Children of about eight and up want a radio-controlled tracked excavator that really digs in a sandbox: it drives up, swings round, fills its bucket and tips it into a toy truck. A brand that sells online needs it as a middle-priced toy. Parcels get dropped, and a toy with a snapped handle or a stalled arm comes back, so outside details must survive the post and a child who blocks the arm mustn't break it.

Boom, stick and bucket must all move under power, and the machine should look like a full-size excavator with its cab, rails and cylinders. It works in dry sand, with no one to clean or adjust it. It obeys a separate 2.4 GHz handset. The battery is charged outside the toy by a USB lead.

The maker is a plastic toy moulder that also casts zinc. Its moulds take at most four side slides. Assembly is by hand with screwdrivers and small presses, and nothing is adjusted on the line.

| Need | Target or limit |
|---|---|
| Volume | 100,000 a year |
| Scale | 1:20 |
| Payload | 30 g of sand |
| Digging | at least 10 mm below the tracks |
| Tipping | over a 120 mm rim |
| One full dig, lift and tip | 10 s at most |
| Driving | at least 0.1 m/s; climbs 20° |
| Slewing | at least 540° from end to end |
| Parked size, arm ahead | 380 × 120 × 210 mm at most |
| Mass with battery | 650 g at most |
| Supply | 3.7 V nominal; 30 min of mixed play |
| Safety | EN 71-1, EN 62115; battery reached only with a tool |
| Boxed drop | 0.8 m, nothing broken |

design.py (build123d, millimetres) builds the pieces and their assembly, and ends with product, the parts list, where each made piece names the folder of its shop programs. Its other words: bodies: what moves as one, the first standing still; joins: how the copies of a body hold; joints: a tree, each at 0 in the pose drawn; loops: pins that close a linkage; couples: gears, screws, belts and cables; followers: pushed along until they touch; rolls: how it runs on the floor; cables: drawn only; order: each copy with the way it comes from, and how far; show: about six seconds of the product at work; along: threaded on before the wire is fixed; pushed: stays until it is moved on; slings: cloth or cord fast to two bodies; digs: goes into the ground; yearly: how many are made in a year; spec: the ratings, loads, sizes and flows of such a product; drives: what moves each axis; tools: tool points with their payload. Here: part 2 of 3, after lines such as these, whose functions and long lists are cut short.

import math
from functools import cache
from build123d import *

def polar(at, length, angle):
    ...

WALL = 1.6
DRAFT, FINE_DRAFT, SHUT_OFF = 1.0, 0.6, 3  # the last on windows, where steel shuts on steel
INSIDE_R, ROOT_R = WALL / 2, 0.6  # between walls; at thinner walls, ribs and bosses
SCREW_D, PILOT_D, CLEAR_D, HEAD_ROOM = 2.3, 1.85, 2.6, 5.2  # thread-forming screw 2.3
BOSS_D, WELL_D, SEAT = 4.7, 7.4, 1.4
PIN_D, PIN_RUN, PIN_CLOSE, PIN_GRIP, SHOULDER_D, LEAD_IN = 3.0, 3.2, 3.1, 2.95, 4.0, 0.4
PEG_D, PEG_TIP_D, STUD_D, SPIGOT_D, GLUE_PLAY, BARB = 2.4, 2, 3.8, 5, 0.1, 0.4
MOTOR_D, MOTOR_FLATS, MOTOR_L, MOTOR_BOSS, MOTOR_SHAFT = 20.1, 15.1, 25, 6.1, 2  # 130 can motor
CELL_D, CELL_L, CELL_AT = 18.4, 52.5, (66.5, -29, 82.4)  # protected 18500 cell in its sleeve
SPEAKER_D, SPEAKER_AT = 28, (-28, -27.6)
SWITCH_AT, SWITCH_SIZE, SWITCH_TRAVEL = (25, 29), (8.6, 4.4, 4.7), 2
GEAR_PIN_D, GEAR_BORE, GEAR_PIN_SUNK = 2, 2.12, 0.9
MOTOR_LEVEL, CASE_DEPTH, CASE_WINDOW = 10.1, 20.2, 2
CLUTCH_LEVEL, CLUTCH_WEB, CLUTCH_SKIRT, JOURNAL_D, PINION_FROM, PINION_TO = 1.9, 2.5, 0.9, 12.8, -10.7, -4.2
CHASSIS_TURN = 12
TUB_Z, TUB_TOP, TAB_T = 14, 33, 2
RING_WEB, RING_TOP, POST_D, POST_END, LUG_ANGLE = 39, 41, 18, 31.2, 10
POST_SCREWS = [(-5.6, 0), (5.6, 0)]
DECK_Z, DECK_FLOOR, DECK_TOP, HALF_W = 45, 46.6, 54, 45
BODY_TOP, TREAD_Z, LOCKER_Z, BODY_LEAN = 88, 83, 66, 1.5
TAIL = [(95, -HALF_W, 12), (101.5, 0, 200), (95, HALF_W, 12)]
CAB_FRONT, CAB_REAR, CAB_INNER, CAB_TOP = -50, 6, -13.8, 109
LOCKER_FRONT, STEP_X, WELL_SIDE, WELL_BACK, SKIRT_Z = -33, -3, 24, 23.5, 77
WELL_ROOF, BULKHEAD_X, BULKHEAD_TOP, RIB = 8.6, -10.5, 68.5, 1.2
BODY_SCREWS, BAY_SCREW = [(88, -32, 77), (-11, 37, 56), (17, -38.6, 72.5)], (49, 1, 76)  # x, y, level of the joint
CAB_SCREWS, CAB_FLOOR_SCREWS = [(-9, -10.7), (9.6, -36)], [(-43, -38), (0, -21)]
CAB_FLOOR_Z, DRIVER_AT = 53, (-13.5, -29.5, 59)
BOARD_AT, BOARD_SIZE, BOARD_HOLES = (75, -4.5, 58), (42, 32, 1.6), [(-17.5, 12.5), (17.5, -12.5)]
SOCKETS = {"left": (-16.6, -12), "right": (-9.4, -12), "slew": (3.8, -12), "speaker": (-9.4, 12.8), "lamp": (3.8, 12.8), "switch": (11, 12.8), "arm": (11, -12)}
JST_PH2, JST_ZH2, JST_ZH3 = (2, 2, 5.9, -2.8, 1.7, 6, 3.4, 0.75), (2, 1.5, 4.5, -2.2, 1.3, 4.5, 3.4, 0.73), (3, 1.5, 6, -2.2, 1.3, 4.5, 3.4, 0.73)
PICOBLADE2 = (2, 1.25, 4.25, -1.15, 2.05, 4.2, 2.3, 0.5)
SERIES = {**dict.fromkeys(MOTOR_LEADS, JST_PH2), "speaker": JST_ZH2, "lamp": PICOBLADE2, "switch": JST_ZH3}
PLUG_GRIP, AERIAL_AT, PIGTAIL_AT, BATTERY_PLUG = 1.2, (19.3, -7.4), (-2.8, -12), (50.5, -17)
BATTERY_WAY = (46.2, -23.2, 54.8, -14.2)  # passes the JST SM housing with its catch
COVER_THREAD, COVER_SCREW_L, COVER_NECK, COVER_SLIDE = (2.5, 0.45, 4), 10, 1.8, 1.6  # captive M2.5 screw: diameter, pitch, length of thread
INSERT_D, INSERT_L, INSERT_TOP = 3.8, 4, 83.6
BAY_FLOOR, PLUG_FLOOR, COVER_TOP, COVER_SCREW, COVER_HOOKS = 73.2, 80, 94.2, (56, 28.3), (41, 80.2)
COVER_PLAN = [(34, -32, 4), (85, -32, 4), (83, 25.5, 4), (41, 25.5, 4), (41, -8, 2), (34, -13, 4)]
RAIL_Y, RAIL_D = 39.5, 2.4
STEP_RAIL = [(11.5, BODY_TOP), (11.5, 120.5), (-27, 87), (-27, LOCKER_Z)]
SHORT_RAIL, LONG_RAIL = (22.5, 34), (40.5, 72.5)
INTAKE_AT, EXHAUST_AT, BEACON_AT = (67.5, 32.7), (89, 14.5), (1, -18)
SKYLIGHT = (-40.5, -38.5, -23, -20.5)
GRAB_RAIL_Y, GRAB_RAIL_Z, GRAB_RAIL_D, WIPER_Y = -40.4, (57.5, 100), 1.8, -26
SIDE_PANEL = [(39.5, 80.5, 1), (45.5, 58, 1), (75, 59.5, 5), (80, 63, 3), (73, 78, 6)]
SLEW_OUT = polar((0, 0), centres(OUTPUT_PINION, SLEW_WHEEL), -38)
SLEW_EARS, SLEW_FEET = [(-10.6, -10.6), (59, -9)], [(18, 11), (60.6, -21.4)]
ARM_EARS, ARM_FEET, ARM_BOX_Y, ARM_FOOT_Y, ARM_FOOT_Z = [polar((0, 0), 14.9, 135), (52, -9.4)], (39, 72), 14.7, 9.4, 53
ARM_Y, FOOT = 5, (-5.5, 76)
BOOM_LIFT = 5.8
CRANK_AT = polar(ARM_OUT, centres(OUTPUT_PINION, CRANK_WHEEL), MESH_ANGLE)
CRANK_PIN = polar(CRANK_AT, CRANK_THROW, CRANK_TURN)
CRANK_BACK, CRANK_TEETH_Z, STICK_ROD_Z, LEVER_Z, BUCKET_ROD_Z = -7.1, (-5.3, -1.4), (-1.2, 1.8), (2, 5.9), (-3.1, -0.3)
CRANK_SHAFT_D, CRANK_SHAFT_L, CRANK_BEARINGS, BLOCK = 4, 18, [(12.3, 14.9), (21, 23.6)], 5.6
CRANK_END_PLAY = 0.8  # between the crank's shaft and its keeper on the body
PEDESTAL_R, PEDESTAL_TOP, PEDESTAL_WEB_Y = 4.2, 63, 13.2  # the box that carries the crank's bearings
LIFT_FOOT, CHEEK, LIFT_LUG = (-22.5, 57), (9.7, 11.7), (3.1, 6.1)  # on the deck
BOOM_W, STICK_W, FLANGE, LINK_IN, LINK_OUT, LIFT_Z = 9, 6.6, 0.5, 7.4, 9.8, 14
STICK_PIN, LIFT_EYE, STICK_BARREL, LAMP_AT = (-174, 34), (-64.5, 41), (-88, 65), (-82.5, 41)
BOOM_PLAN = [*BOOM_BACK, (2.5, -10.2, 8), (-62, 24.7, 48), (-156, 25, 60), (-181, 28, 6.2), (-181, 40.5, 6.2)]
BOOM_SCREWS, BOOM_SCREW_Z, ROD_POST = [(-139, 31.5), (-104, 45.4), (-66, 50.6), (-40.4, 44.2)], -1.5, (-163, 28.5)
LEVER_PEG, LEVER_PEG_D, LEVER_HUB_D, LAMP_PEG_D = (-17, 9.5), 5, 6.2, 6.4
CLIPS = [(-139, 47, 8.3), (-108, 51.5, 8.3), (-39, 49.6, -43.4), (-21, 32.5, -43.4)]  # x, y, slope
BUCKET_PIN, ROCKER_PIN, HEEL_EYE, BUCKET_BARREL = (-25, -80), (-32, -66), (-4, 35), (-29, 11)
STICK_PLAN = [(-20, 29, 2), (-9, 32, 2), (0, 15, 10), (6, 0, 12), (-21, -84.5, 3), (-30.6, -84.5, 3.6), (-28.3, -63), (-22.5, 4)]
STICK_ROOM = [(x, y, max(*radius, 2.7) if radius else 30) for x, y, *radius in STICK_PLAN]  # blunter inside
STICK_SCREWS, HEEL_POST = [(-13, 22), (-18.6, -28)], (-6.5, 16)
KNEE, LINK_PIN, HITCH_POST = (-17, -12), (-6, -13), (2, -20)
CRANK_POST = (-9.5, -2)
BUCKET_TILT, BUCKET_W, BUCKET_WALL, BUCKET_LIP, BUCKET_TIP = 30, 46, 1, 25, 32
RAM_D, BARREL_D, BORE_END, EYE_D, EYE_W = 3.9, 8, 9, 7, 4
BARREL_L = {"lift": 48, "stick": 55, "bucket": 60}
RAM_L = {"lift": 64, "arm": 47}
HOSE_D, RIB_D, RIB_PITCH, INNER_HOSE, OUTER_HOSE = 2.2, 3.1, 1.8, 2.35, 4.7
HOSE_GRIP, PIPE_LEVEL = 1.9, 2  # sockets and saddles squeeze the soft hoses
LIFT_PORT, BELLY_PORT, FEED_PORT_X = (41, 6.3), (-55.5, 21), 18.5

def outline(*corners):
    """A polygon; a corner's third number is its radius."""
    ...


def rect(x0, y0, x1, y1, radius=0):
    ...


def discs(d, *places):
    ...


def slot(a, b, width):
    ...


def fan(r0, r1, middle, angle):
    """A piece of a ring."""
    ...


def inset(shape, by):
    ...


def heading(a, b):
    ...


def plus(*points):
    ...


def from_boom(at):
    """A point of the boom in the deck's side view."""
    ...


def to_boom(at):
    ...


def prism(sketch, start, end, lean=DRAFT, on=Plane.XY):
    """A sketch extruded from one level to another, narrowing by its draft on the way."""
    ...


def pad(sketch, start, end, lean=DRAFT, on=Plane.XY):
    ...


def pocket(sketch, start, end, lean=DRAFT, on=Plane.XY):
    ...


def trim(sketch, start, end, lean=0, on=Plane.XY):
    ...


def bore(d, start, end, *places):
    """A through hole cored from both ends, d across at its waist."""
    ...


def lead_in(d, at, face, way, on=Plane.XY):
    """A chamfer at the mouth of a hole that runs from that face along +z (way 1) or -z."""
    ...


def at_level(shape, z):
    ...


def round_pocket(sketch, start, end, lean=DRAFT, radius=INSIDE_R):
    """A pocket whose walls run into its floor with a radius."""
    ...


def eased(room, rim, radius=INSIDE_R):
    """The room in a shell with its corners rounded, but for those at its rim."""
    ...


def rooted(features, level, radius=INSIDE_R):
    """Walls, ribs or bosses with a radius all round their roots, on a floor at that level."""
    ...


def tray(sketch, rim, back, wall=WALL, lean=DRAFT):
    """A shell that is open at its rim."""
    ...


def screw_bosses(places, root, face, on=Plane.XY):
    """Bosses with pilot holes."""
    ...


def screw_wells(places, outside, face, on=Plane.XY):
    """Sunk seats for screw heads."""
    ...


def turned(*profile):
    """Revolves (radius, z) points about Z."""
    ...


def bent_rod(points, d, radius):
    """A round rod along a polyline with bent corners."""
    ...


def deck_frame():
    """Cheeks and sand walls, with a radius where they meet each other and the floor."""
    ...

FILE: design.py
def make_deck():
    plan = outline((CAB_FRONT, -HALF_W, 4), *TAIL, (LOCKER_FRONT, HALF_W, 5), (LOCKER_FRONT, CAB_INNER + 2.8), (CAB_FRONT, CAB_INNER + 2.8, 4))
    posts = [([plus(SLEW_OUT, foot) for foot in SLEW_FEET], DECK_FLOOR + MOTOR_LEVEL), ([(x, ARM_FOOT_Y) for x in ARM_FEET], ARM_FOOT_Z),
             ([plus(BOARD_AT, hole) for hole in BOARD_HOLES], BOARD_AT[2]), (CAB_SCREWS, DECK_TOP), (CAB_FLOOR_SCREWS, CAB_FLOOR_Z)]
    with BuildPart() as deck:
        tray(plan, DECK_TOP, DECK_Z, lean=3)
        add(deck_frame() & prism(inset(plan, WALL / 2), DECK_Z, CAB_TOP, 0))
        for places, level in posts:
            screw_bosses(places, DECK_FLOOR, level)
        for x, y, level in BODY_SCREWS:
            screw_wells([(x, y)], DECK_Z, level)
        pad(discs(WELL_D, BAY_SCREW[:2]), DECK_FLOOR, BAY_SCREW[2] - 8, FINE_DRAFT)
        pocket(discs(4.4, BAY_SCREW[:2]), DECK_Z, BAY_SCREW[2] - 10, FINE_DRAFT)
        screw_bosses([BAY_SCREW[:2]], BAY_SCREW[2] - 8, BAY_SCREW[2])
        # Slew post, thrust ring, stop lug and gear guard
        add(rooted(prism(discs(48) + discs(18, SLEW_OUT), DECK_Z, TUB_TOP + 1.2), DECK_Z, ROOT_R))
        round_pocket(discs(45) + discs(15, SLEW_OUT), TUB_TOP + 1.2, DECK_Z, radius=ROOT_R)
        add(rooted(prism(discs(38.4), DECK_Z, RING_TOP), DECK_Z, ROOT_R))
        round_pocket(discs(35.4), RING_TOP, DECK_Z, radius=ROOT_R)
        pad(fan(13.2, 18, 0, LUG_ANGLE), DECK_Z, RING_TOP + 1, 0)
        add(rooted(prism(discs(POST_D), DECK_Z, POST_END, FINE_DRAFT), DECK_Z))
        pocket(discs(POST_D - 3.4) - discs(BOSS_D, *POST_SCREWS), POST_END, DECK_FLOOR, FINE_DRAFT)
        pocket(discs(PILOT_D, *POST_SCREWS), POST_END, POST_END + 10, FINE_DRAFT)
        pocket(discs(JOURNAL_D + 0.7, SLEW_OUT), DECK_FLOOR, DECK_Z - ROOT_R, 0)
        pocket(slot((-29.2, -8.5), (-29.2, 1), 2.4) + slot((-29.2, 9), (-29.2, 21.5), 2.4), DECK_Z, DECK_FLOOR, 0)  # sand drains
        pad(rect(7.5, 3.4, 24, 3.4 + RIB), DECK_FLOOR + 3.6, DECK_FLOOR, -DRAFT)  # keeps the leads from the boom's lever
        # Speaker seat and sound holes
        for angle in (0, 120, 240):
            pad(fan(SPEAKER_D / 2 + 0.1, SPEAKER_D / 2 + 1.3, angle + 65, 20).moved(Pos(SPEAKER_AT)), DECK_FLOOR, DECK_FLOOR + 2.5, 0)
        pocket(discs(2.2, SPEAKER_AT, *[polar(SPEAKER_AT, r, 60 * k + 7.5 * r) for r in (4, 8) for k in range(6)]), DECK_Z, DECK_FLOOR, 0)
    return deck.part


def body_form(wall):
    """The engine house's outside, or with a wall the room in it."""
    plan = outline((CAB_REAR + 0.2, -HALF_W), *TAIL, (LOCKER_FRONT, HALF_W, 5), (LOCKER_FRONT, WELL_SIDE), (WELL_BACK, WELL_SIDE), (WELL_BACK, CAB_INNER), (CAB_REAR + 0.2, CAB_INNER))
    walkway = outline((-10, -60), (28, -60), (28, -13), (33.5, -7), (33.5, WELL_SIDE - 2), (-10, WELL_SIDE - 2))
    with BuildPart() as form:
        pad(inset(plan, wall), DECK_TOP, BODY_TOP - wall, BODY_LEAN)
        top = form.edges().group_by(Axis.Z)[-1]
        fillet([e for e in top if e.center().X > 30 or e.center().X < -25 or e.center().Y > 35], 3.5 - wall)
        pocket(inset(walkway, -wall), TREAD_Z - wall, BODY_TOP + 1, -12)
        pocket(outline((-60, LOCKER_Z - wall), (STEP_X - 3 + wall, LOCKER_Z - wall), (STEP_X + wall, BODY_TOP), (-60, BODY_TOP + 1)), -WELL_SIDE + 2, -60, 0, Plane.XZ)
        for bay, floor in ((rect(57, -29.4, 76, 23.9, 1), BAY_FLOOR), (rect(45.5, -24, 60, 9, 1), PLUG_FLOOR)):  # for the 18500 cell and for its plug
            room = prism(inset(bay, -wall), floor - wall, BODY_TOP + 1, -DRAFT)
            add(room.fillet(ROOT_R + wall, at_level(room, floor - wall)), mode=Mode.SUBTRACT)
    return form.part


def seam(x, y, lean, top):
    """A V groove up a leaning side wall."""
    rise = top - DECK_TOP
    extrude(outline((x - 0.45, y), (x, y - 0.45), (x + 0.45, y), (x, y + 0.45)).moved(Pos(0, 0, DECK_TOP)), rise, dir=(0, -math.copysign(math.tan(math.radians(lean)), y), 1), mode=Mode.SUBTRACT)


def body_window():
    """The gearboxes pass under the walls and the roof of the boom's well."""
    skirt = (SKIRT_Z - DECK_TOP) * math.tan(math.radians(BODY_LEAN)) + 0.4
    under_roof = prism(rect(WELL_ROOF - 1.3, CAB_INNER - skirt, WELL_BACK + skirt, WELL_SIDE + skirt), SKIRT_Z, TREAD_Z - WALL, SHUT_OFF)
    return prism(outline((4, -42), (14, -42), (14, -20), (29, -20), (29, 29), (4, 29)), DECK_TOP, SKIRT_Z, SHUT_OFF) + eased(under_roof, SKIRT_Z)


def make_body():
    roof, (sx, sy), (length, width, height) = BODY_TOP - WALL, SWITCH_AT, SWITCH_SIZE
    pegs = [(x, RAIL_Y) for x in (STEP_RAIL[0][0], *SHORT_RAIL, *LONG_RAIL)]
    screw_way = COVER_SCREW, plus(COVER_SCREW, (0, COVER_SLIDE))
    keeper = ARM_Y - CRANK_TEETH_Z[1] + CRANK_SHAFT_L + CRANK_END_PLAY
    with BuildPart() as body:
        add(body_form(0))
        add(eased(body_form(WALL), DECK_TOP), mode=Mode.SUBTRACT)
        pad(rect(WELL_ROOF, CAB_INNER - 1.2, WELL_BACK + 1.2, WELL_SIDE + 1.2), SKIRT_Z, TREAD_Z, 0)  # roof that takes the hoses and keeps sand and fingers from the crank
        add(body_window(), mode=Mode.SUBTRACT)
        pad(rect(CRANK_AT[0] - PEDESTAL_R - 0.5, keeper, CRANK_AT[0] + CRANK_SHAFT_D / 2, keeper + RIB), PEDESTAL_TOP, roof, -FINE_DRAFT)  # keeps the crank's shaft in its wheel
        for s in (-1, 1):
            pocket(discs(HOSE_GRIP, (FEED_PORT_X, ARM_Y + s * OUTER_HOSE)), TREAD_Z - WALL, TREAD_Z, 0)
            for x, inward in ((34, 3), (84, -2.2)):
                seam(x, s * HALF_W, BODY_LEAN, BODY_TOP)
                for z in (57, 80):  # fasteners of the service door
                    side = HALF_W - (z - DECK_TOP) * math.tan(math.radians(BODY_LEAN))
                    pad(discs(2, (x + inward, z)), -s * (side - 0.2), -s * (side + 0.2), 40, Plane.XZ)
        for (x, y, level), root in zip(BODY_SCREWS, (roof, LOCKER_Z - WALL, TREAD_Z - WALL)):
            screw_bosses([(x, y)], root, level)
        screw_wells([BAY_SCREW[:2]], PLUG_FLOOR, BAY_SCREW[2])
        pad(slot(*screw_way, INSERT_D + 3.6), roof, INSERT_TOP - INSERT_L - 0.6)
        pocket(slot(*screw_way, INSERT_D + 0.6), BODY_TOP, INSERT_TOP)  # the undone screw's thread slides here with the cover
        pocket(discs(INSERT_D - 0.04, COVER_SCREW), INSERT_TOP, INSERT_TOP - INSERT_L - 0.6, 0)
        for x in COVER_HOOKS:
            pocket(rect(x - 1.7, -32.2, x + 1.7, -27.9), BODY_TOP, roof, 0)
        pocket(rect(*BATTERY_WAY, 0.5), PLUG_FLOOR, PLUG_FLOOR - WALL, 0)
        pad(rect(sx - length / 2 - WALL, sy - width / 2 - WALL, sx + length / 2 + WALL, sy + width / 2 + WALL), roof, roof - 2.8)  # switch pocket
        pocket(inset(rect(sx - length / 2, sy - width / 2, sx + length / 2, sy + width / 2), -GLUE_PLAY), roof - height, roof, 0)
        pocket(rect(sx - 2.5, sy - 1.1, sx + 2.5, sy + 1.1), roof, BODY_TOP, 0)
        pocket(discs(RAIL_D, *pegs) + discs(STUD_D + GLUE_PLAY, INTAKE_AT) + discs(SPIGOT_D + GLUE_PLAY, EXHAUST_AT), BODY_TOP, roof - 0.5, 0)
        pocket(discs(RAIL_D, (STEP_RAIL[-1][0], RAIL_Y)), LOCKER_Z, LOCKER_Z - WALL, 0)
        for x in (87, 90, 93):  # louvres on the counterweight
            for y in (-11, 0.5):
                pad(rect(x - 0.8, y, x + 0.8, y + 10), BODY_TOP, BODY_TOP + 0.6, 20)
        pad(rect(46, -36, 74, -33.6, 0.6), BODY_TOP, BODY_TOP + 0.8, 15)  # the cover's hinge strip
        for x in (45.5, 74.5):  # and its knuckles
            pad(rect(x - 0.9, -38, x + 0.9, -33.2), BODY_TOP, BODY_TOP + 1.3, 10)
    return body.part


def cover_form(wall):
    with BuildPart() as form:
        pad(inset(outline(*COVER_PLAN), wall), BODY_TOP, COVER_TOP - wall, 12)
        fillet(form.edges().group_by(Axis.Z)[-1], 2.8 - wall)
    return form.part


def make_engine_cover():
    ribs = [((x, y), (x + 11, y), 2.6) for x in (49, 65) for y in (4.5, 10, 15.5)] + [((56, -2.5), (73, -2.5), 2.6), ((40, -18), (80, -18), 1)]
    ribs += [((55 + 4.4 * k, -13), (55 + 4.4 * k, -8.5), 2.6) for k in range(5)]
    ribs += [((x, -24.5), (x, -22.5), 1.7) for x in (42.5, 46, 49.5, 57.5, 61, 69, 72.5, 76)]
    ribs += [((x, 19), (x, 20.8), 1.7) for x in (48, 52, 63, 67, 71, 75)]
    with BuildPart() as cover:
        add(cover_form(0))
        pad(inset(outline(*COVER_PLAN), -0.1), BODY_TOP, BODY_TOP + 0.9)  # rim
        pad(slot(COVER_SCREW, plus(COVER_SCREW, (0, -3)), 6.4), BODY_TOP, BODY_TOP + SEAT, 5)
        add(cover_form(0.9), mode=Mode.SUBTRACT)
        pocket(discs(COVER_THREAD[0], COVER_SCREW), BODY_TOP + SEAT, BODY_TOP, 0)  # tapped M2.5: the screw's neck turns in it and its thread keeps it captive
        pad(Sketch([slot(*rib).face() for rib in ribs]), COVER_TOP, COVER_TOP + 0.5, 25)
        for x in COVER_HOOKS:
            pad(rect(x - 1.5, -32, x + 1.5, -31.1), BODY_TOP, BODY_TOP - 2.8, 0)
            pad(rect(x - 1.5, -33.6, x + 1.5, -31.1), BODY_TOP - WALL - 0.2, BODY_TOP - 2.8, 0)
    return cover.part


def make_tread_plate():
    plan = outline((8, -41), (27.5, -41), (27.5, -12.8), (33, -6.8), (33, 21.4), (24.6, 21.4), (24.6, -14.9), (8, -14.9))
    field, joint = inset(plan, 1.1).face(), -16.5
    studs = [((9.3 + 2.1 * i, -39.6 + 2.1 * j), 45 * (-1) ** i) for i in range(12) for j in range(29) if (i + j) % 2 == 0]
    with BuildPart() as plate:
        pad(plan, 0, 1.1, 0)
        pad(Sketch([outline(*[polar(at, r, turn + 90 * k) for k, r in enumerate((1.4, 0.5, 1.4, 0.5))]).face() for at, turn in studs if field.is_inside(at) and abs(at[1] - joint) > 1]), 1.1, 1.45, 0)
        pocket(rect(0, joint - 0.3, 40, joint + 0.3), 1.1, 0.8, 0)  # joint between the two plates
    return plate.part


FILM = 0.3
PANELS = {"side": SIDE_PANEL, "step": [(-7.5, 1, 1), (7.5, 1, 1), (7.5, 20.5, 2), (-7.5, 20.5, 2)], "warning": [(-2.8, -6.5, 0.5), (2.8, -6.5, 0.5), (2.8, 6.5, 0.5), (-2.8, 6.5, 0.5)]}


def film(kind):
    with BuildPart() as panel:
        pad(outline(*PANELS[kind]), 0, FILM, 0)
    return panel.part


def make_side_panel():
    return film("side")


def make_step_panel():
    return film("step")


def make_warning_plate():
    return film("warning")


def barb(at, along, d):
    """A cone on a soft peg's end, pulled through its hole."""
    add(Solid.make_cone(d / 2 + BARB, d / 2 - 0.2, 1.8, Plane((*at, 0), x_dir=(along[1], -along[0], 0), z_dir=(*along, 0))))


def handrail(points, radius):
    """A soft rail whose ends are pegs, each with a collar and a barb."""
    (x0, y0), (x1, y1), neck = points[0], points[-1], WALL + 0.1
    with BuildPart() as rail:
        add(bent_rod([(x0, y0 - neck), *points[1:-1], (x1, y1 - neck)], RAIL_D, radius))
        for x, y in (points[0], points[-1]):
            pad(discs(RAIL_D + 0.8, (x, 0)), -y, -y - 0.8, 0, Plane.XZ)
            barb((x, y - neck), (0, -1), RAIL_D)
    return rail.part


def low_rail(ends):
    length = ends[1] - ends[0]
    return handrail([(0, 0), (0, 4.5), (length, 4.5), (length, 0)], 2.5)


def make_step_rail():
    return handrail(STEP_RAIL, 4)


def make_short_rail():
    return low_rail(SHORT_RAIL)


def make_long_rail():
    return low_rail(LONG_RAIL)


def make_intake_cap():
    with BuildPart() as cap:
        turned((1, -2), (STUD_D / 2, -2), (STUD_D / 2, 0), (2.5, 0), (2.6, 6.4), (3.9, 6), (4.1, 3), (5.3, 3), (5.2, 6.6, 0.8), (3, 8.2, 1), (0, 8.2), (0, 5), (0.9, 5))
    return cap.part


EXHAUST_BEND = 47
EXHAUST_MOUTH = Plane((*plus(polar((0, 0), 6.5, EXHAUST_BEND), (9.5, 0)), 0), z_dir=(1, 0, 0))


def make_exhaust():
    """Its mouth points along +x."""
    foot = Plane((0, 0, 0), z_dir=(*polar((0, 0), 1, EXHAUST_BEND), 0))
    with BuildPart() as pipe:
        add(bent_rod([(0, 0), polar((0, 0), 6.5, EXHAUST_BEND), tuple(EXHAUST_MOUTH.origin)[:2]], 5.4, 6))
        pad(discs(7.4), 0, 1, 0, foot)
        pad(discs(SPIGOT_D), 0, -2, 0, foot)
        pocket(discs(3.2), 0, -8, 3, EXHAUST_MOUTH)
    return pipe.part


def make_switch_knob():
    with BuildPart() as knob:
        pad(rect(-3.8, -3, 3.8, 3, 1.8), 0, 2.2, 10)
        pocket(rect(-1.05, -0.8, 1.05, 0.8), 0, 1.3, 0)  # on the slide switch's lever
    return knob.part


# ---------------------------------------------------------------- cab
@cache
def cab_form(wall):
    """The cab's outside, or with a wall the room in it."""
    side = outline((CAB_FRONT + 1, 45), (-52.8, 78, 70), (-43.5, CAB_TOP, 3), (0.5, CAB_TOP, 4), (CAB_REAR - 0.5, 90, 50), (CAB_REAR + 0.1, 45))
    plan = outline((-60, -HALF_W + 0.7), (10, -HALF_W), (10, CAB_INNER), (-60, CAB_INNER - 0.7))
    with BuildPart() as form:
        pad(inset(plan, wall), DECK_TOP, CAB_TOP + 5)
        trim(inset(side, wall), 0, 60, on=Plane.XZ)
        fillet([e for e in form.edges() if e.bounding_box().size.Y < 5 and e.center().Z > DECK_TOP + 1], 2.2 - wall)
    return form.part


def glazing():
    """What the black frame fills of the cab's side."""
    return outline((-60, 50), (-43.5, 50), (-46.5, 72.5), (-3, 78, 11), (-4, 106.7, 1.5), (-33, 106.1, 30), (-60, 103))


def cab_vents():
    return Sketch([outline(*[(-11 + 0.52 * h + w, 56.5 + h + 0.25 * w) for w, h in ((0, low), (6, low), (6, low + 1.4), (0, low + 1.4))]).face() for low in (0, 2.4, 4.8, 7.2, 9.6)])


def make_cab():
    with BuildPart() as cab:
        add(cab_form(0))
        for y in (-HALF_W + 2.2, CAB_INNER - 8.2):  # lamp hoods over the windscreen
            pad(outline((-50.5, 103.4), (-50, 106.4, 1), (-42, 108.4), (-42, 103.4)), -y, -y - 6, 0, Plane.XZ)
        pad(discs(6.2, BEACON_AT), CAB_TOP + 0.3, CAB_TOP - 20, -DRAFT)
        for x, y in CAB_SCREWS:
            pad(slot((x, y), (min(x, 4), min(y, CAB_INNER - 2)), 6), DECK_TOP, DECK_TOP + WALL, 0)
        add(cab_form(WALL), mode=Mode.SUBTRACT)
        pocket(glazing(), 0, 60, 0, Plane.XZ)
        pocket(cab_vents(), 40, 50, 0, Plane.XZ)
        seam(-17, -HALF_W + 0.27, DRAFT, 78)
        pad(slot((-42, 59.5), (-36.5, 59.5), 1.8), 43.5, 45.3, 5, Plane.XZ)  # door handle
        pocket(slot((-15.6, 71), (1, 77), 0.7), HALF_W - 0.9, HALF_W + 1, 0, Plane.XZ)  # crease behind the door
        pocket(rect(*SKYLIGHT, 2.5), CAB_TOP, CAB_TOP - 0.7, 0)
        pocket(inset(rect(*SKYLIGHT, 2.5), 1.2), CAB_TOP, CAB_TOP - 2, 0)
        pocket(discs(CLEAR_D, *CAB_SCREWS), DECK_TOP, DECK_TOP + WALL, 0)
        pocket(discs(STUD_D + GLUE_PLAY, BEACON_AT), CAB_TOP + 0.3, CAB_TOP - 1.6, 0)
    return cab.part


def side_windows():
    panes = [[(-44.5, 82), (-31.5, 84.5), (-30.5, 104.3), (-41, 102)], [(-27.5, 85), (-19.5, 86), (-18.5, 104.5), (-26.5, 104.5)], [(-15, 79.5), (-5, 81, 7), (-5.7, 104.5), (-14.5, 104.5)],
             [(-45, 74.5), (-37, 75.5), (-37, 80), (-45, 78.8)], [(-34, 75.8), (-19.5, 77.7), (-19.5, 82.5), (-34, 80.5)]]
    return Sketch([outline(*[(*c, 0.8)[:3] for c in pane]).face() for pane in panes])


def make_cab_frame():
    with BuildPart() as frame:
        add(cab_form(0))
        add(cab_form(WALL), mode=Mode.SUBTRACT)
        trim(glazing(), 0, 60, on=Plane.XZ)
        pocket(side_windows(), 0, 60, 0, Plane.XZ)
        pocket(rect(-38.5, 71, -18, 97.5, 2) + rect(-38.5, 58, -18, 68, 2), -55, -44, 2, Plane.YZ)
        pocket(discs(GRAB_RAIL_D - 0.08, *[(GRAB_RAIL_Y, z) for z in GRAB_RAIL_Z], (WIPER_Y, GRAB_RAIL_Z[1])), -55, -43, 0, Plane.YZ)
    return frame.part


CAB_PEGS = list(zip((-48.6, -44.1), GRAB_RAIL_Z))  # just inside the windscreen's frame


def make_grab_rail():
    low, high = CAB_PEGS
    with BuildPart() as rail:
        add(bent_rod([high, (-49.5, high[1]), (-54.5, 84), (-55.2, 70), (-54, low[1]), low], GRAB_RAIL_D, 2.2))
        for end in CAB_PEGS:
            barb(end, (1, 0), GRAB_RAIL_D)
    return rail.part


def make_wiper():
    peg = CAB_PEGS[1]
    with BuildPart() as wiper:
        add(bent_rod([peg, (-48.8, peg[1]), (-53, 86), (-54, 72)], GRAB_RAIL_D, 1.6))
        barb(peg, (1, 0), GRAB_RAIL_D)
        pad(outline((-53, 87), (-51.2, 86.5), (-52.4, 72.5), (-54, 72.5)), -0.45, 0.45, 0)
    return wiper.part


def make_skylight():
    with BuildPart() as pane:
        pad(inset(rect(*SKYLIGHT, 2.5), 0.15), 0, 1)
    return pane.part


def make_beacon_base():
    with BuildPart() as base:
        turned((0, -1.8), (STUD_D / 2, -1.8), (STUD_D / 2, 0), (3.3, 0), (3.25, 2.6), (2.05, 2.6), (2.05, 1), (0, 1))
    return base.part


def make_beacon():
    with BuildPart() as beacon:
        turned((1.1, -1.5), (2, -1.5), (2, 0), (3.1, 0), (2.7, 6.5, 1.6), (0, 6.5), (0, 4.8), (1, 4.8))
    return beacon.part


def make_cab_floor():
    x, y, seat = DRIVER_AT
    top = CAB_FLOOR_Z + WALL
    with BuildPart() as floor:
        pad(rect(-47.5, -42, 3.5, -16.6, 2), CAB_FLOOR_Z, top)
        shapes = [(rect(x - 9, y - 7, x + 4.5, y + 7, 2), seat), (rect(x + 4, y - 7, x + 9.6, y + 7, 2), 84), (rect(-41, y - 5, -35, y + 9, 2), 69)]  # seat, backrest, console
        for shape, level in shapes:
            add(rooted(prism(shape, top, level), top, ROOT_R))
        for shape, level in shapes:
            pocket(inset(shape, RIB), CAB_FLOOR_Z, level - WALL)
        pad(discs(2, (-32, y - 5), (-32, y + 5)), top, 74, FINE_DRAFT)  # levers
        pad(discs(8, SPEAKER_AT) - discs(5.6, SPEAKER_AT), CAB_FLOOR_Z, DECK_FLOOR + 5, 0)  # bears on the speaker's magnet
        pocket(discs(CLEAR_D, *CAB_FLOOR_SCREWS), CAB_FLOOR_Z, top, 0)
        pocket(discs(PIN_D + GLUE_PLAY, (x, y)), seat, seat - WALL, 0)
    return floor.part


def make_driver():
    trunk = outline((-3.5, 0), (3.6, 0, 1.5), (3.8, 22, 3), (-3.6, 22, 3))
    legs = outline((0, 0), (0, 6), (-14, 7.5, 3), (-16, -1.5), (-18, -2.4, 0.6), (-18, -4.2), (-11.5, -4.2), (-10, 0.8))
    arms = outline((2, 21.5, 2), (-2.5, 21.5, 1.5), (-5, 16.5), (-15, 22, 1.4), (-16.8, 18.6, 1.4), (-3, 11, 3))
    with BuildPart() as driver:
        for s in (-1, 1):
            pad(trunk, 0, s * 5, 5)
            pad(legs, 0, s * 3.8, 5)
            pad(arms, 0, s * 6.5, 4)
        with Locations((0, 25, 0)):
            Sphere(3.5, rotation=(90, 0, 0))
        revolve(outline((0, 26), (4.8, 26), (4.8, 26.8), (3.9, 27), (3.6, 30.6, 3.2), (0, 30.6)).faces(), Axis.Y)  # helmet
        pad(discs(PIN_D), -1, 2.5, 0, Plane.XZ)
    return driver.part


# ---------------------------------------------------------------- arm; s is 1 for a left half and -1 for a right half
def link_shell(plan, width, s, room=None):
    """Half a box beam with a raised flange round its side."""
    with BuildPart() as shell:
        pad(plan, 0, s * (width + FLANGE))
        round_pocket(inset(room or plan, WALL), 0, s * (width - WALL))
        pocket(inset(plan, 1.8), s * (width + FLANGE), s * width, 0)
    return shell.part


def eye_seat(place, s):
    """A cylinder's eye rides on a peg of the left lug that ends in the right one."""
    if s > 0:
        pad(discs(PIN_D, place), EYE_W / 2 + 0.3, -EYE_W / 2, FINE_DRAFT)
        pad(discs(PEG_TIP_D, place), -EYE_W / 2, -EYE_W / 2 - 1.4, FINE_DRAFT)
    else:
        pocket(discs(PEG_TIP_D + 0.2, place), -EYE_W / 2, -EYE_W / 2 - 1.6, 0)


def rod_post(place, root, low, high, s):
    """A post between two halves, with shoulders either side of a coupling rod's eye."""
    if s > 0:
        pad(discs(4.6, place), high, root, -FINE_DRAFT)
        pad(discs(PIN_D, place), high, low - 1.4, FINE_DRAFT)
    else:
        pad(discs(4.9, place), low, -root, -FINE_DRAFT)
        pocket(discs(PIN_D + 0.1, place), low, low - 1.6, 0)


def boom_windows(s):
    """The fork for the stick, the fork for crank, rod and lever, and in the right half a notch for the lamp's lead."""
    forks = [outline((-186, 19), (-158.6, 19), (-158.6, 34), (-150.1, 38), (-150.1, 50), (-186, 50)), outline((-2.1, -12), (25, -12), (25, 14), (1.1, 14), (1.1, 5), (-2.1, 0))]
    notch = [prism(rect(-15.5, -4, -12, 2), -4.2, 0, -SHUT_OFF)] if s < 0 else []
    return Compound([prism(fork, s * (BOOM_W - WALL), 0, -SHUT_OFF) for fork in forks] + notch)


def boom_half(s):
    plan, inner, outer = outline(*BOOM_PLAN), BOOM_W - WALL, BOOM_W + FLANGE
    with BuildPart() as boom:
        add(link_shell(plan, BOOM_W, s))
        add(boom_windows(s), mode=Mode.SUBTRACT)
        pad(outline((-94, 52.5), (-92.5, 70.5, 3.6), (-73, 56.2)), s * (EYE_W / 2 + 0.3), s * 4.8)  # stick cylinder lug
        eye_seat(STICK_BARREL, s)
        pad(discs(11.6, STICK_PIN) + discs(9), s * BOOM_W, s * outer, 0)
        pad(discs(10.5, LIFT_EYE), s * BOOM_W, s * CHEEK[1], 25)
        pad(discs(6.2, LIFT_EYE), STICK_ROD_Z[s > 0] + s * 0.3, s * inner, -FINE_DRAFT)  # seat of the lift pin; its end guides the rod
        pocket(discs(PIN_GRIP + 0.04, LIFT_EYE), s * CHEEK[1], s * (LIFT_LUG[0] - 0.2), 0.25)
        lead_in(PIN_GRIP - 0.2, LIFT_EYE, s * CHEEK[1], -s)
        pad(discs(8), LEVER_Z[1] if s > 0 else CRANK_TEETH_Z[0] - 0.3, s * inner, -FINE_DRAFT)
        pad(slot((-43.5, 44), (-41, 39), 1.8), s * BOOM_W, s * (BOOM_W + 0.8), 10)
        rod_post(ROD_POST, inner, BUCKET_ROD_Z[0] - 0.2, BUCKET_ROD_Z[1] + 0.3, s)
        for x, y, slope in CLIPS:
            pocket(rect(-1.5, -2.5, 1.5, 1).moved(Location((x, y, 0), slope)), 0, s * 1.1, 0)
        pocket(rect(-HOSE_GRIP / 2, -3, HOSE_GRIP / 2, 3).moved(Pos(BELLY_PORT)), 0, s * 2.9, 0)
        if s > 0:
            screw_bosses(BOOM_SCREWS, inner, BOOM_SCREW_Z)
            pad(discs(LEVER_PEG_D + 1.4, LEVER_PEG), LEVER_Z[1], inner, -FINE_DRAFT)
            pad(discs(LEVER_HUB_D) + discs(LEVER_PEG_D, LEVER_PEG), LEVER_Z[1], LEVER_Z[1] - 3, 0)
            pocket(discs(2, LEVER_PEG), LEVER_Z[0], inner)
            pocket(discs(LAMP_PEG_D + GLUE_PLAY, LAMP_AT), BOOM_W, inner, 0)
        else:
            screw_wells(BOOM_SCREWS, -BOOM_W, BOOM_SCREW_Z)
            pad(fan(3.3, 4.9, 190, 50), LEVER_Z[0], -inner, -FINE_DRAFT)  # holds the lever on its hub
        pocket(discs(PIN_CLOSE) + discs(SHOULDER_D + 0.1, STICK_PIN), s * outer, 0, 0)
    return boom.part


def make_left_boom_half():
    return boom_half(1)


def make_right_boom_half():
    return boom_half(-1)


STICK_SCREW_Z = -3.4


def stick_windows(s):
    """Where the coupling rods enter the stick, and where the bucket's rod leaves it."""
    way_in = outline((-6, 23), *([(-4, 0), (10, -2)] if s > 0 else [(-12, -42), (10, -49)]), (10, 23))
    way_out = outline((-25.5, -85), (-36, -85), (-36, -70.5), *([(-25.5, -70.5)] if s > 0 else [(-33, -69), (-31, -66), (-28, -61), (-25, -57)]))
    return [prism(window, s * 3.8, 0, -SHUT_OFF) for window in (way_in, way_out)]


def stick_half(s):
    way_in, way_out = stick_windows(s)
    plan, inner, outer = outline(*STICK_PLAN), STICK_W - WALL, STICK_W + FLANGE
    lugs = outline((-14, 28), (-4.5, 42, 3.6), (1.5, 35, 3.6), (-3, 17)) + outline((-19, 28), (-35.5, 8, 3.4), (-21, 5))
    with BuildPart() as stick:
        add(link_shell(plan, STICK_W, s, outline(*STICK_ROOM)))
        add(way_in, mode=Mode.SUBTRACT)
        pad(lugs - inset(plan, 0.8) - rect(-8, 10, 10, 21.5), s * (EYE_W / 2 + 0.3), s * 4.8)
        eye_seat(HEEL_EYE, s)
        eye_seat(BUCKET_BARREL, s)
        pad(slot(ROCKER_PIN, plus(ROCKER_PIN, (1.5, 0)), 7.4), 0, s * outer)
        add(way_out, mode=Mode.SUBTRACT)
        pad(discs(8, (0, 0), BUCKET_PIN) + discs(6, HEEL_POST), s * STICK_W, s * outer, 0)
        pad(discs(5.8), 0, s * inner, -FINE_DRAFT)
        pad(discs(5.4, BUCKET_PIN), 0 if s > 0 else -3.8, s * inner, -FINE_DRAFT)
        bore(PIN_GRIP - 0.03, 0, s * outer)
        bore(PIN_CLOSE, 0 if s > 0 else -3.8, s * outer, BUCKET_PIN)
        pocket(discs(PIN_RUN, ROCKER_PIN), s * outer, 0, -FINE_DRAFT)
        for x, y in ((-22, -42), (-17.5, -43), (-22.5, -53)):
            pad(slot((x, y), (x + 1.6, y + 1), 1.8), s * STICK_W, s * outer, 10)
        rod_post(HEEL_POST, inner, STICK_ROD_Z[0] - 0.3, STICK_ROD_Z[1] + 0.2, s)
        if s > 0:
            screw_bosses(STICK_SCREWS, inner, STICK_SCREW_Z)
        else:
            screw_wells(STICK_SCREWS, -STICK_W, STICK_SCREW_Z)
    return stick.part


def make_left_stick_half():
    return stick_half(1)


def make_right_stick_half():
    return stick_half(-1)


def coupling_rod(eyes, levels, *corners):
    """A flat rod with an eye at each end, deepest where it stands furthest off the line between them."""
    with BuildPart() as rod:
        pad(outline(*corners) + discs(6.2, *eyes), *levels)
        pocket(discs(PIN_CLOSE, *eyes), *levels, 0)
    return rod.part

def make_stick_rod():  # about the boom's foot
    back = [(13, 0.4), (3.7, 8.1, 10), (-12.5, 10.8, 4), (-41, 37.3, 20), (-66, 47, 25), (-100, 41.7), (-163, 41.2, 6), (-178.8, 52)]
    belly = [(-182.2, 48), (-165, 35.5, 8), (-134, 35.8, 10), (-100, 28.8, 20), (-62, 29.5, 25), (-14.5, 4.4, 3), (2.8, 2.2, 2), (9.4, -3.9)]
    web = outline((-20, 12.4, 0.8), (-42.3, 35.3, 18), (-66.2, 44.6, 23), (-100, 39.3), (-128, 38.6, 0.6), (-99.7, 31.2, 18), (-61.4, 31.9, 27))
    with BuildPart() as rod:
        add(coupling_rod((to_boom(CRANK_PIN), plus(STICK_PIN, HEEL_POST)), STICK_ROD_Z, *back, *belly))
        for face, s in zip(STICK_ROD_Z, (1, -1)):
            pocket(web, face, face + s * 0.8)
    return rod.part


def make_bucket_rod():  # about the stick's pin
    post = ROD_POST[0] - STICK_PIN[0], ROD_POST[1] - STICK_PIN[1]
    return coupling_rod((post, plus(BUCKET_PIN, CRANK_POST)), BUCKET_ROD_Z, (9, -4), (3.4, -12.4, 3), (-6, -17, 8), (-30.4, -73.5, 10), (-36, -80.4), (-32.8, -83.3), (-28.2, -76.6), (-23.5, -68, 20), (-0.6, -22.5, 10), (13.2, -7))


def hitch_half(s):
    """Its lower corner sits in a V of the bucket's back, so that the bucket can't turn on the post."""
    cheek = outline((-4, 5.6, 4.5), (5.5, 4.5, 4.5), (4.8, -8, 6), (7.95, -13, 2), (7.05, -24.85, 1), (1.3, -29.15, 1.5), (-4, -24.5), (-9, -20, 3), (-17, -24.5, 3.2), (-19, -15.5, 0.6), (-16.6, -15.5, 0.6),
                    (-15, -20.4, 1.2), (-10.6, -17, 1.5), (-12, -0.5, 3))
    with BuildPart() as hitch:
        pad(cheek, s * LINK_IN, s * (LINK_OUT - 0.5))
        pad(discs(8, (0, 0), LINK_PIN) + discs(8.4, HITCH_POST), s * (LINK_OUT - 0.5), s * LINK_OUT, 10)
        pad(discs(1.5, (-1, -6.8), (-5.5, -6.3), (1.8, -12.4)), s * (LINK_OUT - 0.5), s * LINK_OUT, 20)  # rivet heads
        for at in ((0, 0), LINK_PIN, HITCH_POST):  # collars round the pins' heads
            pad(discs(7.6, at) - discs(5.7, at), s * LINK_OUT, s * (LINK_OUT + 0.6), 0)
        pocket(discs(PIN_D + 0.1 if s > 0 else PIN_GRIP, (0, 0), LINK_PIN), s * LINK_IN, s * LINK_OUT, 0)
        rod_post(CRANK_POST, LINK_IN, BUCKET_ROD_Z[0] - 0.2, BUCKET_ROD_Z[1] + 0.3, s)
        if s > 0:
            pocket(discs(HEAD_ROOM, HITCH_POST), LINK_OUT, LINK_IN + SEAT, 0)
            pocket(discs(CLEAR_D, HITCH_POST), LINK_OUT, LINK_IN, 0)
        else:
            screw_bosses([HITCH_POST], -LINK_IN, LINK_IN)
    return hitch.part


def make_left_hitch_half():
    return hitch_half(1)


def make_right_hitch_half():
    return hitch_half(-1)


def rocker(s):
    with BuildSketch() as bow:
        with BuildLine():
            spine = ThreePointArc((0, 0), (-11.5, -1.2), KNEE)
        SlotArc(spine, 5.4)
    with BuildPart() as link:
        pad(bow.sketch + discs(7.6) + discs(8.6, KNEE), s * LINK_IN, s * LINK_OUT)
        pocket(discs(PIN_D + 0.1 if s > 0 else PIN_GRIP), s * LINK_IN, s * LINK_OUT, 0)
        pad(discs(5.4, KNEE), s * LINK_OUT, s * (LINK_OUT + 1.2), 10)
        if s > 0:
            pad(discs(PIN_D + 0.1, KNEE), LINK_IN, 0.2 - LINK_OUT, FINE_DRAFT)
        else:
            pocket(discs(PIN_D + 0.1 + GLUE_PLAY, KNEE), LINK_IN, -LINK_OUT, FINE_DRAFT)
    return link.part


def make_left_rocker():
    return rocker(1)


def make_right_rocker():
    return rocker(-1)


H_LINK_L = math.dist(plus(ROCKER_PIN, KNEE), plus(BUCKET_PIN, LINK_PIN))


def make_h_link():
    half = LINK_IN - 0.25
    with BuildPart() as link:
        pad(discs(6.6, (0, 0), (H_LINK_L, 0)) + rect(0, -1.1, H_LINK_L, 0.3), -half, half, 0)  # web and cheeks stand back from the hitch's crank post
        for s in (-1, 1):
            pad(rect(0, -2.6, H_LINK_L, 1), s * (half - 1.6), s * half, 0)
        pocket(rect(-5, -5, 5, 5), -EYE_W / 2 - 0.25, EYE_W / 2 + 0.25, 0)  # for the ram's eye
        pocket(discs(PIN_RUN, (0, 0), (H_LINK_L, 0)), -half, half, 0)
    return link.part


def bucket_form(wall):
    """The bucket opens toward +x, about the post that holds it in the hitch."""
    back = outline((40, 9), (12, 7.8), (2, -6.8), (-8, -8, 5), (-11, -21, 14), (-3, -32.4, 12), (40, -37.6))
    with BuildPart() as form:
        pad(inset(back, wall), -30, 30, 0)
        trim(rect(-50, wall - BUCKET_W / 2, 20, BUCKET_W / 2 - wall), BUCKET_TIP + 1, -15, 1.5, Plane.YZ)
        fillet([e for e in form.edges() if e.bounding_box().size.Z < 5 and e.center().X < BUCKET_TIP], 0.5)
    return form.part


def bucket_mouth():
    """What lies beyond the bucket's rim, seen from the side."""
    return outline((7.6, 40), (7.6, 1.2), (16.2, -2), (14.8, -14, 20), (19, -25, 20), (BUCKET_LIP, -31.5), (BUCKET_LIP, -70), (70, -70), (70, 40))


def make_bucket():
    tooth = outline((6, -32.5), (26, -33, 6), (BUCKET_TIP, -34.6), (BUCKET_TIP, -35.6), (BUCKET_LIP, -35.7), (6, -33.2))
    lug = outline((-4.2, 3.8, 3.8), (7.6, 4.3), (7.6, 0.6), (2.4, -7.2), (-4.2, -4, 3.8))
    rib = outline((8, 0.9), (15, -2, 1), (13.5, -6.6, 2), (2.6, -7))
    wear_strip = outline((2, -31.8), (3, -32.6), (BUCKET_LIP, -35.3), (BUCKET_LIP, -31.5), (BUCKET_LIP - 2.8, -28.5), (BUCKET_LIP - 7, -31.4))
    with BuildPart() as bucket:
        add(bucket_form(0))
        add(bucket_form(BUCKET_WALL), mode=Mode.SUBTRACT)
        pocket(bucket_mouth(), -30, 30, 0)
        for k in range(-2, 3):
            add(prism(tooth, -30, 30, 0) & prism(rect(-50, 10.1 * k - 2, 0, 10.1 * k + 2), 5, BUCKET_TIP + 1, 1.2, Plane.YZ))
        for s in (-1, 1):  # lugs for the hitch, and ribs behind them
            band = rect(-10, s * 4.9, 10, s * (LINK_IN - 0.05))
            add(prism(lug, -30, 30, 0) & prism(band, 8, -5, 1.5, Plane.YZ))
            add(prism(rib, -30, 30, 0) & prism(band, 2, 16, 2, Plane.YZ))
        proud = prism(rect(-50, -BUCKET_W / 2 - 0.6, 20, BUCKET_W / 2 + 0.6), BUCKET_TIP + 1, -15, 1.5, Plane.YZ)
        sunk = prism(rect(-50, 0.7 - BUCKET_W / 2, 20, BUCKET_W / 2 - 0.7), BUCKET_TIP + 1, -15, 1.5, Plane.YZ)
        add((prism(wear_strip, -30, 30, 0) & proud) - sunk)  # wear strips; they end at the heel
        pocket(discs(BOSS_D + 0.5), -9, 9, 0)
    return bucket.part


def barrel(kind):
    """An imitation cylinder along +x from its eye."""
    length = BARREL_L[kind]
    with BuildPart() as tube:
        revolve(outline((4.6, 0), (4.6, 2), (7, BARREL_D / 2 - 0.4), (length - 8, BARREL_D / 2 - 0.4), (length - 8, BARREL_D / 2), (length, BARREL_D / 2, 0.5), (length, 0)).faces(), Axis.X)
        for s in (-1, 1):  # flats that pass between the lugs
            pocket(rect(0, -5, 8, 5), s * EYE_W / 2, s * 5, -10)
            pad(discs(EYE_D) + rect(0, -2, 6, 2), 0, s * EYE_W / 2)
        pocket(discs(SHOULDER_D + 0.2 if kind == "lift" else PIN_RUN), -3, 3, 0)
        pocket(discs(RAM_D + 0.3), length, BORE_END, 0, Plane.YZ)
    return tube.part


VALVE_X, PORT_Y = 13, -7.2


def arm_barrel(kind, hose_z):
    """A barrel with its feed pipe, and a valve block that takes two hoses."""
    length = BARREL_L[kind]
    with BuildPart() as tube:
        add(barrel(kind))
        for s in (-1, 1):
            pad(rect(VALVE_X + 1, -10.6, VALVE_X + 8, -3, 0.8), 0, s * 2.2)
            pad(rect(VALVE_X - 1, PORT_Y - 2.2, VALVE_X + 3.4, PORT_Y + 2.2, 0.6), 0, s * (hose_z + 2.1))
            pad(rect(VALVE_X + 7, -5, length - 4, -3, 0.5), 0, s * 0.6)
            for x in range(VALVE_X + 14, length - 4, 7):
                pad(rect(x, -5.5, x + 1.2, -3), 0, s * 1.1)
        pocket(discs(HOSE_GRIP, (PORT_Y, -hose_z), (PORT_Y, hose_z)), VALVE_X - 2, VALVE_X + 2, 0, Plane.YZ)
    return tube.part


def make_stick_barrel():
    return arm_barrel("stick", INNER_HOSE)


def make_bucket_barrel():
    return arm_barrel("bucket", OUTER_HOSE)


LIFT_ANGLE = heading(LIFT_FOOT, from_boom(LIFT_EYE))


def make_lift_barrel():
    port = Location((*LIFT_PORT, 0), 270 - LIFT_ANGLE)
    with BuildPart() as tube:
        add(barrel("lift"))
        for s in (-1, 1):
            pad(rect(-6, -2.2, 1.5, 2.2, 0.6).moved(port) - rect(0, -5, 60, 2.9), 0, s * 2.2)
        for s in (-1, 1):  # the hose's socket: two grooves from opposite sides
            pocket(rect(-0.15 * s, -HOSE_GRIP / 2, 1.7 * s, HOSE_GRIP / 2).moved(port), s * HOSE_GRIP / 2, -s * 3, 0)
    return tube.part


def ram(kind):
    with BuildPart() as rod:
        revolve(outline((2.5, 0), (2.5, RAM_D / 2), (RAM_L[kind] - 0.6, RAM_D / 2), (RAM_L[kind], RAM_D / 2 - 0.5), (RAM_L[kind], 0)).faces(), Axis.X)
        for s in (-1, 1):
            pad(discs(EYE_D + (1.5 if kind == "lift" else 0)), 0, s * EYE_W / 2)
        pocket(discs(SHOULDER_D + 0.2 if kind == "lift" else PIN_RUN), -3, 3, 0)
    return rod.part


def make_lift_ram():
    return ram("lift")


def make_arm_ram():
    return ram("arm")


LAMP_Z, LAMP_BORE = 6.2, 4.2


def make_lamp_housing():
    """Opens toward -x; its hollow peg, along -z, passes the LED on its finished lead."""
    front = rect(-5.8, 0.6, 5.8, 2 * LAMP_Z - 0.6, 2.2)
    with BuildPart() as lamp:
        pad(front, -6, 4.5, 3, Plane.YZ)
        fillet(lamp.edges().group_by(Axis.X)[-1], 1.4)
        for y in (-3, 0, 3):  # cooling fins
            pad(rect(y - 0.7, 2.6, y + 0.7, 2 * LAMP_Z - 2.6), 4, 6, 3, Plane.YZ)
        for y in (-1.5, 1.5):  # they run on along its side
            pocket(rect(-1.5, y - 0.6, 7, y + 0.6), 2 * LAMP_Z, 2 * LAMP_Z - 1.35, 0)
        pad(discs(LAMP_PEG_D + 1), 0, 1.6, 0)
        pad(discs(LAMP_PEG_D), 0, -2, 0)
        pocket(inset(front, 1.2), -6, 3.2, 3, Plane.YZ)
        pocket(discs(LAMP_BORE), -2, 3, 0)
    return lamp.part


def make_lamp_lens():
    with BuildPart() as lens:
        pad(rect(-4.58, -4.38, 4.58, 4.38, 1), 0, 1.2, 3)
        pad(rect(-5, -4.8, 5, 4.8, 1.4), 0, -1, 1.5)
        pad(discs(5.6), 1.2, 5.1)
        pocket(discs(3 + GLUE_PLAY), 5.1, 1, FINE_DRAFT)  # seat for the 3 mm LED
    return lens.part


def pipe_rack(first, pipe_z):
    """Two pipes between two saddles, which also hold hoses down; a foot under each saddle sits in the boom's seam."""
    length = math.dist(CLIPS[first][:2], CLIPS[first + 1][:2])
    with BuildPart() as rack:
        for x in (0, length):
            pad(rect(x - 2.4, -7, x + 2.4, 7, 0.8), 0, PIPE_LEVEL + 1.2, 0)
            pocket(rect(x - 3, -5.8, x + 3, 5.8), 0, PIPE_LEVEL, 0)
            pad(rect(x - 1.45, -1.05, x + 1.45, 1.05), PIPE_LEVEL, -WALL)
        pad(discs(1.8, (-pipe_z, PIPE_LEVEL), (pipe_z, PIPE_LEVEL)), 1, length + 1, 0, Plane.YZ)
    return rack.part


def make_front_pipe_rack():
    return pipe_rack(0, OUTER_HOSE - 0.2)


def make_rear_pipe_rack():
    return pipe_rack(2, INNER_HOSE)


def hose(start, way_out, through, end, way_in, pipe=()):
    """A ribbed hose in one plane, between a peg and a peg or a smooth pipe through further points."""
    path = Edge.make_spline([Vector(p) for p in (start, *through, end)], [Vector(polar((0, 0), 1, a)) for a in (way_out, way_in)])
    count = 2 * round(path.length / RIB_PITCH)
    rings = [(polar(start, -3, way_out), way_out, HOSE_D)]
    rings += [(tuple(path @ (k / count))[:2], heading((0, 0), tuple(path % (k / count))), RIB_D if k % 2 else HOSE_D) for k in range(count + 1)]
    run = [end, *(pipe or [polar(end, 3, way_in)])]
    for before, at, after in zip(run, run[1:], [*run[2:], None]):
        ways = [polar((0, 0), 1, heading(a, b)) for a, b in ((before, at), (at, after)) if b]
        rings.append((at, heading((0, 0), plus(*ways)), HOSE_D))
    with BuildPart() as tube:
        add(Solid.make_loft([Wire.make_circle(d / 2, Plane((*at, 0), x_dir=(*polar((0, 0), 1, way + 90), 0), z_dir=(*polar((0, 0), 1, way), 0))) for at, way, d in rings], ruled=True))
    return tube.part


def under_clip(index, along):
    """A point of a hose that lies on the boom's back."""
    x, y, slope = CLIPS[index]
    return polar(polar((x, y), HOSE_D / 2, slope + 90), along, slope)


STICK_BARREL_ANGLE = heading(STICK_BARREL, plus(STICK_PIN, HEEL_EYE))
BUCKET_BARREL_ANGLE = heading(BUCKET_BARREL, plus(ROCKER_PIN, KNEE))


def valve_port(eye, angle):
    return polar(polar(eye, VALVE_X - 1.2, angle), PORT_Y, angle + 90)


BUCKET_HOSE_ENDS = valve_port(plus(STICK_PIN, BUCKET_BARREL), BUCKET_BARREL_ANGLE), under_clip(0, -2.5)
STICK_HOSE_ENDS = valve_port(STICK_BARREL, STICK_BARREL_ANGLE), under_clip(2, -2.5)


def make_bucket_hose():  # hoses are drawn about the boom's foot
    start, end = BUCKET_HOSE_ENDS
    return hose(start, BUCKET_BARREL_ANGLE + 180, [(-211.5, 66), (-204, 82), (-191, 88), (-175, 79), (-160, 60), (-150, 50)], end, CLIPS[0][2])


def make_stick_hose():
    start, end = STICK_HOSE_ENDS
    return hose(start, STICK_BARREL_ANGLE + 180, [(-87, 75), (-71, 83.5), (-57, 82), (-48.5, 70), (-45, 59)], end, CLIPS[2][2])


def make_feed_hose():
    pipe = [(-3, 29.5), (-14, 29.6), under_clip(3, 3), under_clip(2, -3), (-46, 55.8), (-52, 58.2), (-58, 59)]
    return hose(to_boom((FEED_PORT_X, TREAD_Z + 1.2)), 90 + BOOM_LIFT, [(20, 19), (13, 27)], (5, 29.5), 178, pipe)


LIFT_HOSE_FROM = plus(polar(polar(LIFT_FOOT, LIFT_PORT[0], LIFT_ANGLE), LIFT_PORT[1], LIFT_ANGLE + 90), (0, -1.7))
LIFT_HOSE_TO, BELLY_HOSE = from_boom(plus(BELLY_PORT, (0, -0.6))), 1.8  # the peg passes the boom's whole wall
LIFT_HOSE_SPAN = math.hypot(LIFT_HOSE_TO[0] - LIFT_HOSE_FROM[0], LIFT_Z - BELLY_HOSE)


def make_lift_hose():
    span = LIFT_HOSE_SPAN
    return hose((0, 0), 270, [(1, -16), (span / 2, -24), (span - 1, -15), (span - 0.2, -3)], (span, LIFT_HOSE_TO[1] - LIFT_HOSE_FROM[1]), 90)


# ---------------------------------------------------------------- board and bought parts
def tails(series, at=(0, 0)):
    ways, pitch, *_ = series
    return [plus(at, ((k - (ways - 1) / 2) * pitch, 0)) for k in range(ways)]


def make_board():
    length, width, thickness = BOARD_SIZE
    with BuildPart() as board:
        pad(rect(-length / 2, -width / 2, length / 2, width / 2) - discs(2.7, *BOARD_HOLES), 0, thickness, 0)
        for lead, series in SERIES.items():
            pocket(discs(series[-1], *tails(series, SOCKETS[lead])), 0, thickness, 0)
    return board.part


def make_motor():
    flats = lambda d: discs(d) & rect(-d, (MOTOR_D - MOTOR_FLATS - d) / 2, d, (MOTOR_FLATS + d - MOTOR_D) / 2)
    with BuildPart() as motor:
        pad(flats(MOTOR_D), 0, 5 - MOTOR_L, 0)
        fillet(motor.edges().group_by(Axis.Z)[-1], 0.9)
        pad(flats(MOTOR_D - 1), 5 - MOTOR_L, -MOTOR_L, 0)  # end cap
        pad(discs(MOTOR_BOSS), 1.6, -MOTOR_L - 1.5, 0)  # bearings
        pocket(discs(MOTOR_SHAFT + 0.04), 1.6, -2.6, 0)
        for x in (-6.6, 6.6):  # terminals
            pad(rect(x - 0.2, -1, x + 0.2, 1), -MOTOR_L, -MOTOR_L - 3, 0)
    return motor.part


def make_motor_shaft():
    with BuildPart() as shaft:
        pad(discs(MOTOR_SHAFT), -2.5, 9, 0)
        chamfer(shaft.edges().group_by(Axis.Z)[-1], 0.2)
    return shaft.part


def make_gear_pin(length, d=GEAR_PIN_D):
    with BuildPart() as pin:
        pad(discs(d), 0, length, 0)
        chamfer(pin.edges().filter_by(GeomType.CIRCLE), 0.2)
    return pin.part


def make_screw(length):
    with BuildPart() as screw:
        turned((0, -length), (0.25, -length), (SCREW_D / 2, 1.84 - length), (SCREW_D / 2, 0), (2.2, 0), (2.2, 1.1), (1.45, 1.9), (0, 1.9))
        pocket(rect(-1.1, -0.25, 1.1, 0.25) + rect(-0.25, -1.1, 0.25, 1.1), 1.9, 0.9, 0)
    return screw.part


def make_cover_screw():
    (d, _, thread), tip = COVER_THREAD, -COVER_SCREW_L
    with BuildPart() as screw:
        turned((0, tip), (d / 2 - 0.3, tip), (d / 2, tip + 0.3), (d / 2, tip + thread), (COVER_NECK / 2, tip + thread + 0.3), (COVER_NECK / 2, 0), (2.5, 0), (2.5, 1.2), (1.6, 2), (0, 2))
        pocket(rect(-1.3, -0.3, 1.3, 0.3) + rect(-0.3, -1.3, 0.3, 1.3), 2, 0.9, 0)
    return screw.part


def make_cover_insert():  # its knurl melts into the boss
    with BuildPart() as insert:
        pad(discs(INSERT_D) - discs(COVER_THREAD[0]), 0, -INSERT_L, 0)
    return insert.part


def make_cell():
    with BuildPart() as cell:
        pad(discs(CELL_D), 0, CELL_L, 0)
        fillet(cell.edges().filter_by(GeomType.CIRCLE), 1)
    return cell.part


def make_speaker():
    with BuildPart() as speaker:
        turned((0, 1), (5, 2), (12, 0.5), (12, 0), (SPEAKER_D / 2, 0), (SPEAKER_D / 2, 1.1), (11.7, 1.1), (11.4, 3.1), (6.75, 3.1), (6.75, 5), (0, 5))
        pad(rect(7.2, -2.5, 10.6, 2.5), 3.1, 3.8, 0)  # terminals
    return speaker.part


def make_switch_body():
    length, width, height = SWITCH_SIZE
    with BuildPart() as body:
        pad(rect(-length / 2, -width / 2, length / 2, width / 2), 0, -height, 0)
        pocket(rect(-1 - SWITCH_TRAVEL / 2, -0.85, 1 + SWITCH_TRAVEL / 2, 0.85), 0, -1, 0)
        for x in (-2, 0, 2):
            pad(rect(x - 0.3, -0.2, x + 0.3, 0.2), -height, -height - 2.5, 0)
    return body.part


def make_switch_lever():
    with BuildPart() as lever:
        pad(rect(-1, -0.75, 1, 0.75), -0.95, 3, 0)
    return lever.part


def keyed_socket(series):
    _, _, width, back, front, height, tail, hole = series
    plan = rect(-width / 2, back, width / 2, front)
    with BuildPart() as socket:
        pad(plan, 0, height, 0)
        pocket(inset(plan, 0.5) + rect(-0.5, 0, 0.5, front), height, 1.5, 0)
        pad(discs(hole - 0.15, *tails(series)), 0, -tail, 0)
    return socket.part


def keyed_plug(series):
    _, _, width, back, front, height, _, _ = series
    plan = rect(-width / 2, back, width / 2, front)
    with BuildPart() as plug:
        pad(inset(plan, 0.5) + rect(-0.45, 0, 0.45, front), 1.5, height, 0)
        pad(plan, height, height + PLUG_GRIP, 0)
    return plug.part


def make_socket():
    return keyed_socket(JST_PH2)


def make_plug():
    return keyed_plug(JST_PH2)


def make_small_socket():
    return keyed_socket(JST_ZH2)


def make_small_plug():
    return keyed_plug(JST_ZH2)


def make_fine_socket():
    return keyed_socket(PICOBLADE2)


def make_fine_plug():
    return keyed_plug(PICOBLADE2)


def make_triple_socket():
    return keyed_socket(JST_ZH3)


def make_triple_plug():
    return keyed_plug(JST_ZH3)


def make_battery_socket():
    with BuildPart() as socket:
        pad(rect(-3.7, 0, 3.7, 14.5), 0, 6, 0)
        pocket(rect(-2.8, 7, 2.8, 15), 0.9, 5.1, 0)  # JST SM
        pad(rect(-0.8, 10.5, 0.8, 12), 6, 6.8, 0)  # catch
    return socket.part


def make_battery_plug():
    with BuildPart() as plug:
        pad(rect(-2.8, 7, 2.8, 18), 0.9, 5.1, 0)
        pad(rect(-1.8, 15, 1.8, 16.2), 5.1, 6.1, 0)
        pad(rect(-1.8, 9.2, 1.8, 18) - rect(-0.9, 10.4, 0.9, 12.6), 6.1, 6.9, 0)  # latch
    return plug.part


def make_led():
    with BuildPart() as led:
        turned((0, 0), (1.9, 0), (1.9, 1), (1.5, 1), (1.5, 5.16, 1.45), (0, 5.16))
        pad(rect(-1.5, -0.25, 1.5, 0.25), 0, -2, 0)  # cropped leads
    return led.part


# ---------------------------------------------------------------- places
CHASSIS = Rot(0, 0, CHASSIS_TURN)
TRACKS = CHASSIS * Plane.YZ.location
SIDES = {"left": -1, "right": 1}
FLIP = Rot(180, 0, 0)
UPRIGHT = Plane.XZ.location
ARM = Pos(0, ARM_Y, 0) * UPRIGHT
BOOM = ARM * Pos(FOOT) * Rot(0, 0, -BOOM_LIFT)
STICK = BOOM * Pos(STICK_PIN)
HITCH, ROCKER = STICK * Pos(BUCKET_PIN), STICK * Pos(ROCKER_PIN)
